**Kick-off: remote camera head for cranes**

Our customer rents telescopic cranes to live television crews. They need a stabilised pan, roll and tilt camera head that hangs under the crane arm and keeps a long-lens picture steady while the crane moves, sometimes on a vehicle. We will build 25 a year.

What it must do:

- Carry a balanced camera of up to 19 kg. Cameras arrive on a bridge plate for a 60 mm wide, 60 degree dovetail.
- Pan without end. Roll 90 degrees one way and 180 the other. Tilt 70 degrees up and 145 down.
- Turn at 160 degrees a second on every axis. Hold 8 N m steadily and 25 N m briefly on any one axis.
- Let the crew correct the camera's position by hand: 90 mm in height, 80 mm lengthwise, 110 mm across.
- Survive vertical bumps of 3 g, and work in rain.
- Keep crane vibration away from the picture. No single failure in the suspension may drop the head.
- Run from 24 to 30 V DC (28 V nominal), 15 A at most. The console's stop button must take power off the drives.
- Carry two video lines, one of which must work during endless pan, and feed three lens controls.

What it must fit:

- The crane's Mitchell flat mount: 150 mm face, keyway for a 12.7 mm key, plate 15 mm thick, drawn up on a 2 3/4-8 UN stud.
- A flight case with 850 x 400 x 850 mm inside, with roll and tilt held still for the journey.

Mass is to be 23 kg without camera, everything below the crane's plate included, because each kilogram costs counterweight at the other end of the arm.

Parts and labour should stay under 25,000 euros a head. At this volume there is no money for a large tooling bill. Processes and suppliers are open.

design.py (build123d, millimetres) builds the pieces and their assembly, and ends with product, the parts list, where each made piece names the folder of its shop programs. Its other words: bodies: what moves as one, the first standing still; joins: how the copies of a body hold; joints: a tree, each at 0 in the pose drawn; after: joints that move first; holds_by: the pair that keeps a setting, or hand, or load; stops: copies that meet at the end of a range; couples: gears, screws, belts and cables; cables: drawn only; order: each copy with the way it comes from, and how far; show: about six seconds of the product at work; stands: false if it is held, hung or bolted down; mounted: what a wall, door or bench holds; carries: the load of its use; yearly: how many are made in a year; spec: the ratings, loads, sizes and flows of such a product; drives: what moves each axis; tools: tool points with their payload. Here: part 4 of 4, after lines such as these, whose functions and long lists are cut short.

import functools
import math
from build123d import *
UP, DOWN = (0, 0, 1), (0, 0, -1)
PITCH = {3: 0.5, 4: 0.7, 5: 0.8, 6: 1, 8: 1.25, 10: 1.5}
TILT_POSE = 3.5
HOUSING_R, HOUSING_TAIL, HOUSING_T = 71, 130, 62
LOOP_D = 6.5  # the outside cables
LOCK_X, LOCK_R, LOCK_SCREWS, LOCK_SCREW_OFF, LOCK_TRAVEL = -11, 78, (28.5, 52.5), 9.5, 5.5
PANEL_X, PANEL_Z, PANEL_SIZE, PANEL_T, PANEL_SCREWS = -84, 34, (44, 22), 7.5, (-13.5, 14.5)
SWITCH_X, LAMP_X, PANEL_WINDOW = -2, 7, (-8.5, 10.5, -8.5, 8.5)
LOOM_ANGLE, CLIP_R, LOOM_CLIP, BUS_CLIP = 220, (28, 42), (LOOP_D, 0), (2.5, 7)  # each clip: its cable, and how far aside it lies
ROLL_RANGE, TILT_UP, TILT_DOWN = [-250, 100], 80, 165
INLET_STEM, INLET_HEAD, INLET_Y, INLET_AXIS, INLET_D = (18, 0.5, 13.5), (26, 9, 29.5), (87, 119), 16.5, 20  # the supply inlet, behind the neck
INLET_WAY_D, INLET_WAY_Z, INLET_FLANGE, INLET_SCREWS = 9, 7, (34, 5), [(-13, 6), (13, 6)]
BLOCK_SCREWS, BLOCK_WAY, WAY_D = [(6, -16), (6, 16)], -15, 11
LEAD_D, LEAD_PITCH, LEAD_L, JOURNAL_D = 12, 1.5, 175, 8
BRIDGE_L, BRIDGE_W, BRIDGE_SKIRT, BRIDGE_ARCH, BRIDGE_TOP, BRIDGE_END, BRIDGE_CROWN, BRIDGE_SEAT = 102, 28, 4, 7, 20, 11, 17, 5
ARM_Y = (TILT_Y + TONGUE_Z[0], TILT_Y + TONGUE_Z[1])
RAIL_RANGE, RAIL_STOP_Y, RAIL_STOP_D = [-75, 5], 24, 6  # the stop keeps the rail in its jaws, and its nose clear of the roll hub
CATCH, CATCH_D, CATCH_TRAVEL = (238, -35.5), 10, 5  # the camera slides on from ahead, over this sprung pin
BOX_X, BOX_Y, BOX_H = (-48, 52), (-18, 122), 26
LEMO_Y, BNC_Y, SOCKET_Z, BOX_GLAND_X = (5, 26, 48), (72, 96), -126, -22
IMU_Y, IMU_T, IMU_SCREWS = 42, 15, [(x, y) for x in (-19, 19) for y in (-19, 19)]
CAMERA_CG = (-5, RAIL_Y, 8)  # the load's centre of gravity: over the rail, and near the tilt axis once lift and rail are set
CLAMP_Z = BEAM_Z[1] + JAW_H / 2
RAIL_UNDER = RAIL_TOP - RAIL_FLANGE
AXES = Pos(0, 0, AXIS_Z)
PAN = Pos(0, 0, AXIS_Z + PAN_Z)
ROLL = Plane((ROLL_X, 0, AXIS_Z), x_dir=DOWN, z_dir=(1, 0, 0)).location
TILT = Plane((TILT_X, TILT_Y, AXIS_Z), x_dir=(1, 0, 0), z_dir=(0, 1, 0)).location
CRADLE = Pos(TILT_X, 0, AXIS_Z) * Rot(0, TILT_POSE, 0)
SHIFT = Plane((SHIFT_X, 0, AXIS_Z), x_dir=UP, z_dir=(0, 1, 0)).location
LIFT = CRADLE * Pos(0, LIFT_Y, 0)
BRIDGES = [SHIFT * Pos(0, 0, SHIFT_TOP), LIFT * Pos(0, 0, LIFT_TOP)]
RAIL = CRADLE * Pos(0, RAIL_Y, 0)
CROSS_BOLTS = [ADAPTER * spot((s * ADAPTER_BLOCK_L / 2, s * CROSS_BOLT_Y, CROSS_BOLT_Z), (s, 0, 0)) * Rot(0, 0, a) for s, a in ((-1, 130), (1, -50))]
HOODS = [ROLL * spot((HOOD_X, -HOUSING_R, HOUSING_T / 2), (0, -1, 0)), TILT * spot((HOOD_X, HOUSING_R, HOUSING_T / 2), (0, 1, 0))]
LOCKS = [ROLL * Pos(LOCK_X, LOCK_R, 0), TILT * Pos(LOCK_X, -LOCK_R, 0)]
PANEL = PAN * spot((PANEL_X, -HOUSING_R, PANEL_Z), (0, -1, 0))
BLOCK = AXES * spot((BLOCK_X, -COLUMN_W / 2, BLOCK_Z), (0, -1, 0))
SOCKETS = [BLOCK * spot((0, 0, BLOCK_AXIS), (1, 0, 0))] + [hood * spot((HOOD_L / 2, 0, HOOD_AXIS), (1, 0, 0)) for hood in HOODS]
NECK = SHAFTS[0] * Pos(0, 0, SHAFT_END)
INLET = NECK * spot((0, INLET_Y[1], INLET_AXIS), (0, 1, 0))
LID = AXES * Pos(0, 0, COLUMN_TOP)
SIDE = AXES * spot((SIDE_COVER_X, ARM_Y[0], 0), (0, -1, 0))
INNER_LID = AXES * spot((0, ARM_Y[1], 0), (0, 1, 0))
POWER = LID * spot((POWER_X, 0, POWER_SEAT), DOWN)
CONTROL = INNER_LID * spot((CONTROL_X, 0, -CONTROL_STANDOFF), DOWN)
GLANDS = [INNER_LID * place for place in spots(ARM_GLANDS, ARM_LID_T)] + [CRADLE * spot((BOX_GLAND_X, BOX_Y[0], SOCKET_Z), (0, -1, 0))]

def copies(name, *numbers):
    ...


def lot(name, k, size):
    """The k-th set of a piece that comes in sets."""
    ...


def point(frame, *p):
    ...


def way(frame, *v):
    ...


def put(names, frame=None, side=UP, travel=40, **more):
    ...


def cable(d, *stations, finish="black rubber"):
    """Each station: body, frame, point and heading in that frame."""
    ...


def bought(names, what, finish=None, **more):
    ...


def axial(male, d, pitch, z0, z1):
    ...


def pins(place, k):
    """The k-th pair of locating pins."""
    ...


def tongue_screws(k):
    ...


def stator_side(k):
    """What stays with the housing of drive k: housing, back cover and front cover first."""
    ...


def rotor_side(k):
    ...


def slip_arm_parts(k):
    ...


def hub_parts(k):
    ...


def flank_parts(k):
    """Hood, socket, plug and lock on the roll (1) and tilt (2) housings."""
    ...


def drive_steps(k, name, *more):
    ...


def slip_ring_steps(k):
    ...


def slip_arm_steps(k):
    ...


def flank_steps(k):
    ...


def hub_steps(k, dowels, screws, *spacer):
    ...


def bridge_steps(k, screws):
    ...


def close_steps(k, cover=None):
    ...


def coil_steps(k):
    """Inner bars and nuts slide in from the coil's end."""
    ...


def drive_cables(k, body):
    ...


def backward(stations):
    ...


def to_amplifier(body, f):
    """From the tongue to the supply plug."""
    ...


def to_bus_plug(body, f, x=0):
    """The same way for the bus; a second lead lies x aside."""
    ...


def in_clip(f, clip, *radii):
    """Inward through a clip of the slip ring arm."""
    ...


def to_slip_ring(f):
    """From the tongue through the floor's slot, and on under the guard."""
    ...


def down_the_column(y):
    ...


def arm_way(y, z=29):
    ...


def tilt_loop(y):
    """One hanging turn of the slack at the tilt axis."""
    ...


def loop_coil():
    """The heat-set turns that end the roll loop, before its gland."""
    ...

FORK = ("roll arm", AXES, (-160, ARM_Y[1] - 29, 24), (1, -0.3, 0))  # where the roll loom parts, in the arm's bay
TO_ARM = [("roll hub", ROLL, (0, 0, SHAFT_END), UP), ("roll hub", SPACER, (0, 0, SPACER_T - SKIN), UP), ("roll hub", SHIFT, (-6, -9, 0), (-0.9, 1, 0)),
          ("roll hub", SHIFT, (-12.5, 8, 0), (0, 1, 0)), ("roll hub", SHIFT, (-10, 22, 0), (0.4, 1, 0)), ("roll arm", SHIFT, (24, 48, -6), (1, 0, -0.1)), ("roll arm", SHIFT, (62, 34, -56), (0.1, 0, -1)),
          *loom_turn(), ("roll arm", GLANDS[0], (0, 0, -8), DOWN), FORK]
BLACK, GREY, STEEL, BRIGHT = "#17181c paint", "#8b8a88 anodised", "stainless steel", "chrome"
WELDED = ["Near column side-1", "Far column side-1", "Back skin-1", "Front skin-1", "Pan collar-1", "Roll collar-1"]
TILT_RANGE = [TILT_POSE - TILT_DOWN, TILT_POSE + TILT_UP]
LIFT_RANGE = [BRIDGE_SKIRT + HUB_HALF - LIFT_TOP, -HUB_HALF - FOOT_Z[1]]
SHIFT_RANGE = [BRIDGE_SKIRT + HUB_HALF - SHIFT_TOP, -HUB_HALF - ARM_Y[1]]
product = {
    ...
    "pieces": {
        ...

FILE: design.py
        **bought("Key screw", "ISO10642 M4x14", STEEL), **bought("Knob screw", "ISO10642 M3x10", "blackened steel"), **bought("Eye bolt", "lifting eye bolt DIN 580 M10, for 230 kg", "steel", material="steel", grams=110, threads=[axial(True, 10, PITCH[10], 0, -17)]), **bought("Inlet screw", "ISO4762 M4x14", STEEL),
        **bought("Bar screw", "ISO10642 M4x22", STEEL), **bought("Mitchell screw", "ISO10642 M6x18", STEEL), **bought("Back cover screw, Bar clamp screw", "ISO10642 M3x20", STEEL), **bought("Side cover screw", "ISO10642 M3x12", STEEL),
        **bought("Bar clamp nut", "ISO10511 M3", STEEL), **bought("Gusset screw", "ISO4762 M3x8", STEEL),
        **bought("Adapter bolt", "ISO4762 M6x14", STEEL), **bought("Slip ring screw", "ISO4762 M3x8"), **bought("Slip arm screw", "ISO4762 M3x18"), **bought("Read head screw", "ISO4762 M3x12"),
        **bought("Front cover screw, Inertial unit screw", "ISO4762 M3x20", STEEL), **bought("Board screw", "ISO4762 M3x6"), **bought("Tongue screw", "ISO4762 M5x14"), **bought("Output screw", "ISO4762 M5x25"),
        **bought("Roll tongue screw", "ISO4762 M5x18"), **bought("Roll output screw", "ISO4762 M5x35"), **bought("Bridge screw", "ISO4762 M5x25", STEEL), **bought("Rail screw", "ISO4762 M4x16"), **bought("End stop", "ISO4762 M6x6", STEEL),
        **bought("Rail stop", "ISO4762 M6x10"), **bought("Box screw", "ISO4762 M3x25", STEEL), **bought("Knob set screw", "ISO4026 M4x5"),
        **bought("Column lid screw", "ISO7380 M3x18", STEEL), **bought("Panel screw", "ISO7380 M3x12", STEEL), **bought("Hood screw, Hub plate screw, Arm lid screw, Lock screw", "ISO7380 M3x8", STEEL),
        **bought("Standoff screw", "ISO7380 M3x6", STEEL),
    },
    "bodies": {
        "mount": ["Mitchell base-1"],
        "column": [*stator_side(1), *stator_side(2), *flank_parts(1), *WELDED, "Gusset-1", *lot("Gusset screw", 1, 2), "Column lid-1", "Lid gasket-1", *lot("Column lid screw", 1, 4), "Power board-1", *lot("Board screw", 4, 4),
                   "Connector block-1", "Grommet-1", *copies("Hood screw", 9, 10), "Bus socket-1", "Bus plug-1", "Plug boot-1", "Switch panel-1", "Toggle switch-1", "Switch nut-1", "Lamp-1", *lot("Panel screw", 1, 2),
                   *lot("Slip ring rotor", 1, 2), *slip_arm_parts(1), *slip_arm_parts(2)],
        "roll hub": [*rotor_side(2), *hub_parts(1), "Roll spacer-1", "Buffer dog-1", "Buffer pin-1", *lot("Buffer", 1, 2), "Grommet-2", "Slip ring-2", *lot("Slip ring screw", 2, 3), *lot("Roll output screw", 1, 4), *pins("Roll output", 1)],
        "roll arm": ["Roll arm-1", *stator_side(3), *flank_parts(2), *lot("Buffer", 2, 2), "Shaft seal-1", *lot("Shift post", 1, 2), "Bridge-1", *copies("Thrust bush", 1, 3), *lot("Bridge screw", 1, 2), "Side cover-1", "Side gasket-1", *lot("Side cover screw", 1, 4),
                     "Arm lid-1", *lot("Arm lid screw", 1, 6), *lot("Standoff", 1, 4), *lot("Standoff screw", 1, 4), "Controller-1", *lot("Board screw", 5, 4), *lot("Gland", 1, 2), *lot("Gland nut", 1, 2)],
        "tilt hub": [*rotor_side(3), *hub_parts(2), "Shaft liner-1", *lot("Output screw", 2, 4), *pins("Output", 2)],
        "cradle": ["Platform base-1", *lot("Lift post", 1, 2), "Bridge-2", *copies("Thrust bush", 2, 4), "Bridge screw-3", "Bright stud-1", "Gib-1", "Rail lever-1", "Rail stop-1", "Inertial unit-1",
                   *lot("Inertial unit screw", 1, 4), "Socket box-1", *lot("Box screw", 1, 4), *lot("Lens socket", 1, 3), *lot("Video socket", 1, 2), "Gland-3"],
        "platform": ["Rail-1", "Camera plate-1", *lot("Rail screw", 1, 6), "End stop-1", "Catch body-1"],
        "catch": ["Catch pin-1"],
        "shift screw": ["Lead screw-1", "Knob-1", "Knob screw-1", "Knob set screw-1"],
        "lift screw": ["Lead screw-2", "Knob-2", "Knob screw-2", "Knob set screw-2"],
        "roll lock": ["Lock pin-1"],
        "tilt lock": ["Lock pin-2"],
    },
    "joins": [
        *[[side, other, "weld"] for side in WELDED[:2] for other in WELDED[2:]],  # TIG, in a jig that holds both tongues; ground flush
        *[[skin, end, "weld"] for skin in WELDED[2:4] for end in WELDED[4:]],
        *[join for k in (1, 2, 3) for join in (
            [f"Stator-{k}", stator_side(k)[0], "glue"], [f"Rotor-{k}", f"Rotor hub-{k}", "glue"], [f"Encoder ring-{k}", f"Ring nut-{k}", "glue"],
            [f"Bearing outer ring-{2 * k - 1}", stator_side(k)[0], "press"], [f"Bearing outer ring-{2 * k}", stator_side(k)[2], "press"], [f"Bearing inner ring-{2 * k}", f"Shaft-{k}", "press"],
            [f"Hub pin-{k}", f"Shaft-{k}", "press"], [f"Flange seal-{k}", stator_side(k)[2], "press"], *[[pin, stator_side(k)[0], "press"] for pin in pins("Front cover", k)])],
        *[[pin, f"Shaft-{k}", "press"] for k, pair in enumerate((pins("Output", 1), pins("Roll output", 1), pins("Output", 2)), 1) for pin in pair],
        *[join for k in (1, 2) for join in ([f"Hood bush-{k}", f"Socket hood-{k}", "glue"], [f"Lead nut-{k}", f"Slide hub-{k}", "press"], *[[bush, f"Bridge-{k}", "press"] for bush in copies("Thrust bush", k, k + 2)],
                                           *[[bush, f"Slide hub-{k}", "glue"] for bush in lot("Post bush", k, 4)], [f"Tommy bar-{k}", f"Cross bolt-{k}", "press"])],
        ["Buffer pin-1", "Buffer dog-1", "press"], *[[buffer, seat, "glue"] for k, seat in ((1, "Roll spacer-1"), (2, "Tilt front cover-1")) for buffer in lot("Buffer", k, 2)],  # at their far ends only
        *[[f"{post} post-{k}", base, "glue"] for post, base in (("Shift", "Roll arm-1"), ("Lift", "Platform base-1")) for k in (1, 2)],  # medium retaining compound, as a lock
        ["Snubber-1", "Isolator plate-1", "press"], ["Lamp-1", "Switch panel-1", "glue"], ["Shaft liner-1", "Shaft-3", "glue"], ["Shaft seal-1", "Tilt cover-1", "press"],
        ["Clamp jaw-1", "Pan neck-1", "clamp"], ["Mount adapter-1", "Pan neck-1", "clamp"],
    ],
    # Ring nuts and all screws that stay put are set with thread locker. Lead screws are greased.
    # Cover, gusset and output screws, tongues, neck, inlet box, sockets, hoods, arm lid and socket box are bedded in non-setting sealant; the front covers seat metal to metal, with anaerobic sealant.
    # A fork on the press turns each diamond pin's lands square to the line to its dowel; in the front covers its reliefs are filled with sealant.
    # Roll and tilt end on urethane buffers, which give up to 9 deg, spare the cable loops and bring each encoder back within one turn; the locks hold them for transport.
    "joints": [
        {"name": "pan", "type": "hinge", "on": "mount", "moves": "column", "at": point(PAN, 0, 0, HOUSING_T / 2), "axis": [0, 0, 1]},
        {"name": "roll", "type": "hinge", "on": "column", "moves": "roll hub", "at": point(ROLL, 0, 0, HOUSING_T / 2), "axis": [1, 0, 0], "range": ROLL_RANGE},
        {"name": "shift", "type": "slide", "on": "roll hub", "moves": "roll arm", "at": point(SHIFT, 0, 0, 0), "axis": [0, 1, 0], "range": SHIFT_RANGE, "holds_by": ["Post bush-1", "Shift post-1"]},
        {"name": "tilt", "type": "hinge", "on": "roll arm", "moves": "tilt hub", "at": point(TILT, 0, 0, HOUSING_T / 2), "axis": [0, -1, 0], "range": TILT_RANGE},
        {"name": "lift", "type": "slide", "on": "tilt hub", "moves": "cradle", "at": point(LIFT, 0, 0, 0), "axis": way(LIFT, *UP), "range": LIFT_RANGE, "holds_by": ["Post bush-5", "Lift post-1"]},
        {"name": "fore-aft", "type": "slide", "on": "cradle", "moves": "platform", "at": point(RAIL, 0, 0, CLAMP_Z), "axis": way(RAIL, 1, 0, 0), "range": RAIL_RANGE, "holds_by": ["Gib-1", "Rail-1"]},
        {"name": "catch", "type": "slide", "on": "platform", "moves": "catch", "at": point(RAIL, *CATCH, RAIL_UNDER), "axis": way(RAIL, *DOWN), "range": [0, CATCH_TRAVEL], "holds_by": ["Catch body-1", "Catch pin-1"]},
        {"name": "shift knob", "type": "hinge", "on": "roll arm", "moves": "shift screw", "at": point(BRIDGES[0], 0, 0, BRIDGE_END), "axis": [0, 1, 0]},
        {"name": "lift knob", "type": "hinge", "on": "cradle", "moves": "lift screw", "at": point(BRIDGES[1], 0, 0, BRIDGE_END), "axis": way(LIFT, *UP)},
        {"name": "roll lock", "type": "slide", "on": "column", "moves": "roll lock", "at": point(LOCKS[0], 0, 0, 40), "axis": [1, 0, 0], "range": [0, LOCK_TRAVEL], "holds_by": ["Lock body-1", "Lock pin-1"]},
        {"name": "tilt lock", "type": "slide", "on": "roll arm", "moves": "tilt lock", "at": point(LOCKS[1], 0, 0, 40), "axis": [0, 1, 0], "range": [0, LOCK_TRAVEL], "after": {"tilt": TILT_POSE},
         "holds_by": ["Lock body-2", "Lock pin-2"]},
    ],
    "stops": [
        *[{"joint": joint, "at": at, "between": [f"Slide hub-{k}", other]} for k, joint, ends, base in ((1, "shift", SHIFT_RANGE, "Roll arm-1"), (2, "lift", LIFT_RANGE, "Platform base-1")) for at, other in zip(ends, (f"Bridge-{k}", base))],
        *[{"joint": "fore-aft", "at": at, "between": ["Rail-1", "Rail stop-1"]} for at in RAIL_RANGE],
        *[{"joint": "roll", "at": at, "between": ["Buffer pin-1", "Roll front cover-1"]} for at in ROLL_RANGE],
        *[{"joint": "tilt", "at": at, "between": ["Tilt lock disc-1", buffer]} for at, buffer in zip(TILT_RANGE, copies("Buffer", 4, 3))],
        *[{"joint": "catch", "at": at, "between": ["Catch pin-1", "Catch body-1"]} for at in (0, CATCH_TRAVEL)],
        *[{"joint": joint, "at": at, "between": [f"Lock pin-{k}", f"Lock body-{k}"]} for k, joint in ((1, "roll lock"), (2, "tilt lock")) for at in (0, LOCK_TRAVEL)],
    ],
    "couples": [{"follows": joint, "drive": f"{joint} knob", "ratio": LEAD_PITCH / 360, "between": [f"Lead nut-{k}", f"Lead screw-{k}"]} for k, joint in ((1, "shift"), (2, "lift"))],
    # Direct drives, 1 : 1. The motor's 1.3 N m per root watt makes 38 W of heat at 8 N m, and takes 370 W (13.3 A from 28 V) at 25 N m.
    "drives": [{"joint": joint, "by": [f"Stator-{k}", f"Rotor-{k}"], "rated": 8, "peak": 25, "speed": 160, "brake": False} for k, joint in enumerate(("pan", "roll", "tilt"), 1)],
    "tools": [{"on": "Camera plate-1", "at": point(CRADLE, *CAMERA_CG), "payload_kg": 19}],
    # Rails: VIN, 24 to 30 V DC and 15 A peak, from the M23 socket beside the pan neck over 10 + 10 ways of the pan slip ring to the power board.
    #   VMOT, 24 to 30 V and 13.5 A: 15 A fuse, surge and reverse clamp, transistors for soft start and cut-off above 32 V, the stop relay, and a brake resistor that holds it under 36 V;
    #   to the three amplifiers, to tilt over 8 + 8 ways of the roll slip ring. The controller shares these 13.5 A out: 25 N m at one axis, 17.5 at two together, 14 at all three.
    #   VLOG, 24 to 30 V and 1.5 A, from VIN through its own 2 A fuse and the toggle switch to lamp, relay coil and controller.
    #   5 V, from a converter on each amplifier (encoder) and on the controller (inertial unit). 12 V and 0.6 A to each lens socket, from its own short-circuit-proof converter on the controller.
    # Stop: the console's latching stop button lies in the relay's coil loop, over two ways of the pan slip ring. Transistors and relay each cut VMOT, and the relay loads it with a resistor,
    #   so that the motors drag. Its contact makes and breaks without current; the controller reads coil and rail back, over two ways of the roll slip ring.
    # Pan, roll and tilt motor: three half bridges on that module's amplifier, by the red lead. Their encoders: that amplifier, by the grey lead. No brakes, no fan.
    # Console: RS-485 over two ways of each slip ring to the controller. Amplifiers: a second RS-485 pair from the controller, over two ways of the roll slip ring. Lenses: a CAN bus of their own.
    # Tilt loop: two 75 ohm coaxial lines of 1.8 mm and five pairs (inertial unit, lens supplies and bus) in one jacket. The pairs end at the controller;
    #   the coaxial lines pass it unbroken, and go on by the loop at the roll housing. The camera runs on its own battery.
    # Video: line 1 leaves by the pan slip ring's coaxial way and the M23 socket, so pan is endless. Line 2 ends at the socket on the column. A plug in that socket
    #   grounds a sense pole, read over one way of the roll slip ring, and the controller then keeps pan within 90 deg of where it was plugged in.
    "cables": [
        # Supply, stop loop and console: socket to slip ring, and on to the power board
        cable(6, ("mount", INLET, (0, 0, -8), DOWN), ("mount", NECK, (0, INLET_Y[0] + 4, INLET_WAY_Z), (0, -1, 0)), ("mount", NECK, (0, 12, INLET_WAY_Z), (0, -1, 0)), ("mount", NECK, (0, 0, 0), (0, -0.5, -1))),
        cable(LOOP_D, ("column", POWER, (18, 26, 12), UP), ("column", AXES, (-146, -34, 414), (1, -0.2, 0)), *to_slip_ring(PAN)),
        *drive_cables(1, "column"), *drive_cables(2, "column"), *drive_cables(3, "roll arm"),
        # VMOT to pan and roll, and their bus, which goes on to the roll slip ring
        cable(4, ("column", POWER, (-21, 26, 12), UP), ("column", AXES, (-170, -28, 404), (1, 0, 0)), *to_amplifier("column", PAN)),
        cable(4, ("column", POWER, (-21, 13.5, 12), UP), *down_the_column(-28), *to_amplifier("column", ROLL)),
        cable(2.5, *backward(to_bus_plug("column", PAN)), ("column", AXES, (-190, -21, 394), (-1, 0, -0.2)), *down_the_column(-21), *to_bus_plug("column", ROLL)),
        cable(2.5, *backward(to_bus_plug("column", ROLL, 3)[3:]), ("column", ROLL, (-62, -52, -7), (1, 0, 0)), *in_clip(ROLL, BUS_CLIP, 54, 18), ("column", ROLL, (5, 0, 10), UP), ("column", ROLL, (5, 0, 17), UP)),
        # The roll loom (tilt VMOT, VLOG, console, bus, read-back): power board to roll slip ring, and on in one jacket through grommet and gland to controller and tilt amplifier.
        #   It hangs free from the grommet to the gland, with slack for the whole shift
        cable(LOOP_D, ("column", POWER, (-21, 1, 12), UP), ("column", AXES, (-218, -22, 388), (-0.6, -1, -0.3)), *down_the_column(-38), *to_slip_ring(ROLL)),
        cable(LOOP_D, *TO_ARM),
        cable(3.5, FORK, ("roll arm", CONTROL, (-39, 12, 8), (0.5, 0, -1))),
        cable(4, FORK, ("roll arm", AXES, (-100, ARM_Y[1] - 32, 27), (1, 0, 0)), arm_way(-29), *to_amplifier("roll arm", TILT)[1:]),
        cable(2.5, ("roll arm", CONTROL, (-39, -6, 6), UP), ("roll arm", AXES, (-100, ARM_Y[1] - 30, 10), (1, 0, 0)), arm_way(-22, 25), *to_bus_plug("roll arm", TILT)[1:]),
        # Controller to the tilt loop's socket, video from the column's socket to the roll loop's, switch and lamp
        cable(4, ("roll arm", CONTROL, (39, 7, 8), UP), arm_way(23, 25), ("roll arm", TILT, (-100, 30, 27), (1, 0.6, 0)), ("roll arm", HOODS[1], (0, 3.3, -16), UP), ("roll arm", HOODS[1], (0, 3.3, 1), UP),
              ("roll arm", SOCKETS[2], (0, 2, -7), UP)),
        cable(4.5, ("column", SOCKETS[0], (0, 0, -7), DOWN), ("column", BLOCK, (BLOCK_WAY, 0, 2), DOWN), ("column", BLOCK, (BLOCK_WAY, 0, -6), DOWN), ("column", AXES, (-275, -50, 290), (-0.5, 0, -1)),
              ("column", ROLL, (-125, -52, 24), (1, 0, 0)), ("column", ROLL, (-92, -55, 27), (1, -0.2, 0.2)), ("column", HOODS[0], (0, 0, -4), UP), ("column", SOCKETS[1], (0, 0, -7), UP)),
        cable(1.8, ("column", AXES, (-275, -50, 290), (0.5, 0, 1)), ("column", AXES, (-225, -46, 378), (1, 0, 0.8)), ("column", PAN, (-125, -36, 39), (1, 0, 0))),  # line 1 joins the pan loom
        cable(3, ("column", PANEL, (SWITCH_X, 0, PANEL_T - 18), DOWN), ("column", PAN, (-100, -56, 42), (-1, 0, 0.2)), ("column", PAN, (-140, -48, 42), (-1, 0.3, 0)), ("column", POWER, (2, 28.5, 9), DOWN)),
        *[cable(1.2, ("column", PANEL, (LAMP_X + x, 0, PANEL_T - 8), DOWN), ("column", PAN, (x - 79, -58, 44), (-0.3, 1, 0.6)), ("column", PAN, (-100, x - 26, 44), (-1, 0.8, 0)),
                ("column", PAN, (-140, 14 + x, 38), (-1, 0.5, 0)), ("column", POWER, (x - 10, -28.5, 9), DOWN)) for x in (-1.25, 1.25)],
        # The slack loops at roll and tilt. Roll draws about 490 of the first one's 700, from its coil; the second hangs in two turns, which the tilt draws out
        cable(LOOP_D, ("column", SOCKETS[1], (0, 0, 73), UP), ("column", AXES, (-298, -140, -105), (0, -0.7, -1)), ("column", AXES, (-290, -176, -146), (0.2, 0, -1)), ("column", AXES, (-264, -156, -170), (0.6, 1, 0)),
              ("roll arm", AXES, (-212, -96, -110), (0.8, 0.5, 0.7)), ("roll arm", AXES, (-165, -77, -88), (1, 0.2, 0.4)), *loop_coil(), ("roll arm", GLANDS[1], (0, 0, -8), DOWN),
              ("roll arm", AXES, (-140, ARM_Y[1] - 29, -28), (1, 0, 0)), arm_way(31), ("roll arm", TILT, (-100, 38, 32), (1, 0.5, 0)), ("roll arm", HOODS[1], (0, -2.5, -8), UP), ("roll arm", SOCKETS[2], (0, -2, -7), UP)),

        cable(LOOP_D, ("roll arm", SOCKETS[2], (0, 0, 73), UP), *tilt_loop(0), ("roll arm", AXES, (140, -122, -98), (1, -0.2, 0)), *tilt_loop(12),
              ("cradle", GLANDS[2], (0, 0, 50), DOWN), ("cradle", GLANDS[2], (0, 0, -8), DOWN), ("cradle", GLANDS[2], (0, 0, -14), DOWN)),
        cable(2.5, ("cradle", GLANDS[2], (0, 0, -14), DOWN), ("cradle", CRADLE, (-12, IMU_Y - 23, -100), (0.2, 1, 0.5))),
        *[cable(2.5 if y in LEMO_Y else 1.8, ("cradle", GLANDS[2], (0, 0, -14), DOWN), ("cradle", CRADLE, (BOX_X[1] - 13, y, SOCKET_Z), (1, 0, 0))) for y in LEMO_Y + BNC_Y],
        # The crane's lead for video line 2, 490 long; the 90 deg of pan that it allows to either side take 400
        cable(LOOP_D, ("column", SOCKETS[0], (0, 0, 73), UP), ("column", AXES, (-57, -100, 346), (1, 0, -0.1)), ("column", AXES, (-4, -100, 387), (0.05, 0, 1)), ("column", AXES, (-50, -100, 445), (-1, 0, 0.5)),
              ("mount", AXES, (-138, -100, 486), (-0.6, 0, 1)), ("mount", AXES, (-152, -100, 560), (-0.15, 0, 1)), ("mount", AXES, (-165, -100, 623), (-0.2, 0, 1))),
    ],
    "order": [
        put("Far column side-1"), put(["Back skin-1", "Front skin-1"], AXES, (0, -1, 0), 150), put("Near column side-1", AXES, (0, -1, 0)), put("Pan collar-1", AXES, (1, 0, 0)), put("Roll collar-1", AXES, DOWN),
        put("Gusset-1", AXES, DOWN), put(lot("Gusset screw", 1, 2), AXES, (1, 0, 0)),
        {"group": "neck", "steps": [put("Pan neck-1"), *slip_ring_steps(1), put("Inlet box-1", INLET), put(lot("Inlet screw", 1, 2), INLET, UP, 20), put("Supply socket-1", INLET, UP, 15)]},
        {"group": "panel", "steps": [put("Switch panel-1"), put(["Toggle switch-1", "Lamp-1"], PANEL, DOWN), put("Switch nut-1", PANEL)]},
        *drive_steps(1, "pan", put(pins("Output", 1), PAN), put("@neck", PAN, UP, 100), put(lot("Output screw", 1, 4), PAN), *slip_arm_steps(1), put("@panel", PANEL), put(lot("Panel screw", 1, 2), PANEL)),
        put("@pan drive", PAN, (1, 0, 0), 60), put(tongue_screws(1), PAN, DOWN),
        {"group": "dog", "steps": [put("Buffer dog-1"), put("Buffer pin-1", ROLL, DOWN, 20)]},
        {"group": "spacer", "steps": [put("Roll spacer-1"), put("Grommet-2", ROLL, UP, 15), *slip_ring_steps(2), put("@dog", ROLL, DOWN, 20), put(lot("Buffer", 1, 2), ROLL, DOWN, 20)]},
        *drive_steps(2, "roll", *flank_steps(1), *hub_steps(1, pins("Roll output", 1), lot("Roll output screw", 1, 4), "@spacer"), *slip_arm_steps(2)),
        put("@roll drive", ROLL, (1, 0, 0), 60), put(tongue_screws(2), ROLL, DOWN),
        put("Grommet-1", BLOCK, UP, 10), put("Connector block-1", BLOCK), put(copies("Hood screw", 9, 10), BLOCK), put("Bus socket-1", SOCKETS[0], UP, 15),
        {"group": "lid", "steps": [put("Column lid-1"), put("Lid gasket-1", LID, DOWN), put("Power board-1", LID, DOWN), put(lot("Board screw", 4, 4), LID, DOWN)]}, put("@lid", LID), put(lot("Column lid screw", 1, 4), LID),
        *drive_steps(3, "tilt", put("Shaft liner-1", TILT, DOWN, 95), put(lot("Buffer", 2, 2), TILT), *flank_steps(2), *hub_steps(2, pins("Output", 2), lot("Output screw", 2, 4))),
        {"group": "bay lid", "steps": [put("Arm lid-1"), put(lot("Standoff", 1, 4), INNER_LID, DOWN), put(lot("Standoff screw", 1, 4), INNER_LID), put("Controller-1", INNER_LID, DOWN),
                                       put(lot("Board screw", 5, 4), INNER_LID, DOWN), put(lot("Gland", 1, 2), INNER_LID), put(lot("Gland nut", 1, 2), INNER_LID, DOWN)]},
        {"group": "arm", "steps": [put("Roll arm-1"), put("@bay lid", INNER_LID), put(lot("Arm lid screw", 1, 6), INNER_LID), put(lot("Shift post", 1, 2), SHIFT), put("@tilt drive", TILT, (1, 0, 0), 60),
                                   put(tongue_screws(3), TILT, DOWN), put("Side gasket-1", SIDE), put("Side cover-1", SIDE), put(lot("Side cover screw", 1, 4), SIDE)]},
        put("@arm", SHIFT, DOWN, 200), *bridge_steps(1, lot("Bridge screw", 1, 2)),
        {"group": "platform", "steps": [put("Camera plate-1"), put("Rail-1", RAIL, DOWN), put(lot("Rail screw", 1, 6), RAIL, DOWN), put("End stop-1", RAIL), put(["Catch body-1", "Catch pin-1"], RAIL, DOWN)]},
        {"group": "box", "steps": [put("Socket box-1"), put([*lot("Lens socket", 1, 3), *lot("Video socket", 1, 2)], CRADLE, (1, 0, 0)), put("Gland-3", CRADLE, (0, -1, 0))]},
        {"group": "cradle", "steps": [put("Platform base-1"), put(lot("Lift post", 1, 2), CRADLE), put("Gib-1", CRADLE, (1, 0, 0), 100), put("@platform", CRADLE, (1, 0, 0), 190), put("Rail lever-1", CRADLE, (0, 1, 0)),
                                      put("Rail stop-1", CRADLE, DOWN), put("Inertial unit-1", CRADLE, DOWN), put(lot("Inertial unit screw", 1, 4), CRADLE, DOWN), put("@box", CRADLE, DOWN), put(lot("Box screw", 1, 4), CRADLE, DOWN)]},
        put("@cradle", CRADLE, DOWN, 240), *bridge_steps(2, ["Bridge screw-3", "Bright stud-1"]),
        {"group": "tilt cover", "steps": [put("Tilt cover-1"), put("Shaft seal-1", TILT)]}, *close_steps(1), *close_steps(2), *close_steps(3, "@tilt cover"),
        *[put([f"Bus plug-{n}", f"Plug boot-{n}"], SOCKETS[n - 1], UP, 15) for n in (1, 2, 3)],
        *[coil_steps(k) for k in range(1, 7)],
        {"group": "adapter", "steps": [put("Mount adapter-1"), put("Clamp jaw-1", AXES, DOWN), put(lot("Jaw screw", 1, 2), AXES, DOWN)]},
        {"group": "isolator", "steps": [put("Isolator plate-1"), put("Snubber-1", AXES, DOWN, 60), *[put(f"@coil {k}", AXES) for k in range(1, 7)], put(lot("Bar screw", 1, 18), AXES, DOWN), put("Isolator plate-2", AXES),
                                        put(lot("Bar screw", 2, 18), AXES), put("Mitchell base-1", AXES), put(lot("Mitchell screw", 1, 4), AXES), put("Mitchell key-1", AXES), put("Key screw-1", AXES),
                                        put("Safety tie-1", AXES, DOWN, 80), put("Eye bolt-1", AXES, UP, 75), put("@adapter", AXES, DOWN), put(lot("Adapter bolt", 1, 8), AXES, DOWN), put("Castle nut-1", AXES)]},
        put("@isolator", AXES),
        *[step for k, bolt in enumerate(CROSS_BOLTS, 1) for step in ({"group": f"cross bolt {k}", "steps": [put(f"Cross bolt-{k}"), put(f"Tommy bar-{k}", bolt, (1, 0, 0))]}, put(f"@cross bolt {k}", bolt, UP, 105))],
    ],
    "show": [
        {"move": {"pan": -50, "tilt": 30}, "seconds": 1.2},
        {"move": {"pan": 40, "tilt": -90}, "seconds": 1.6},
        {"move": {"pan": 0, "roll": -40, "tilt": 0}, "seconds": 1.2},
        {"move": {"roll": 40, "tilt": 45}, "seconds": 1.2},
        {"move": {"pan": 85, "roll": 0, "tilt": 0}, "seconds": 1.4},
        {"move": {"pan": 0}, "seconds": 1.2},
    ],
    "stands": False,
    "mounted": ["Mitchell base-1"],
    "carries": [{"on": ["Camera plate-1"], "newtons": 190}],
    "spec": {"grams": 23000, "volts": 28, "watts": 420},
}
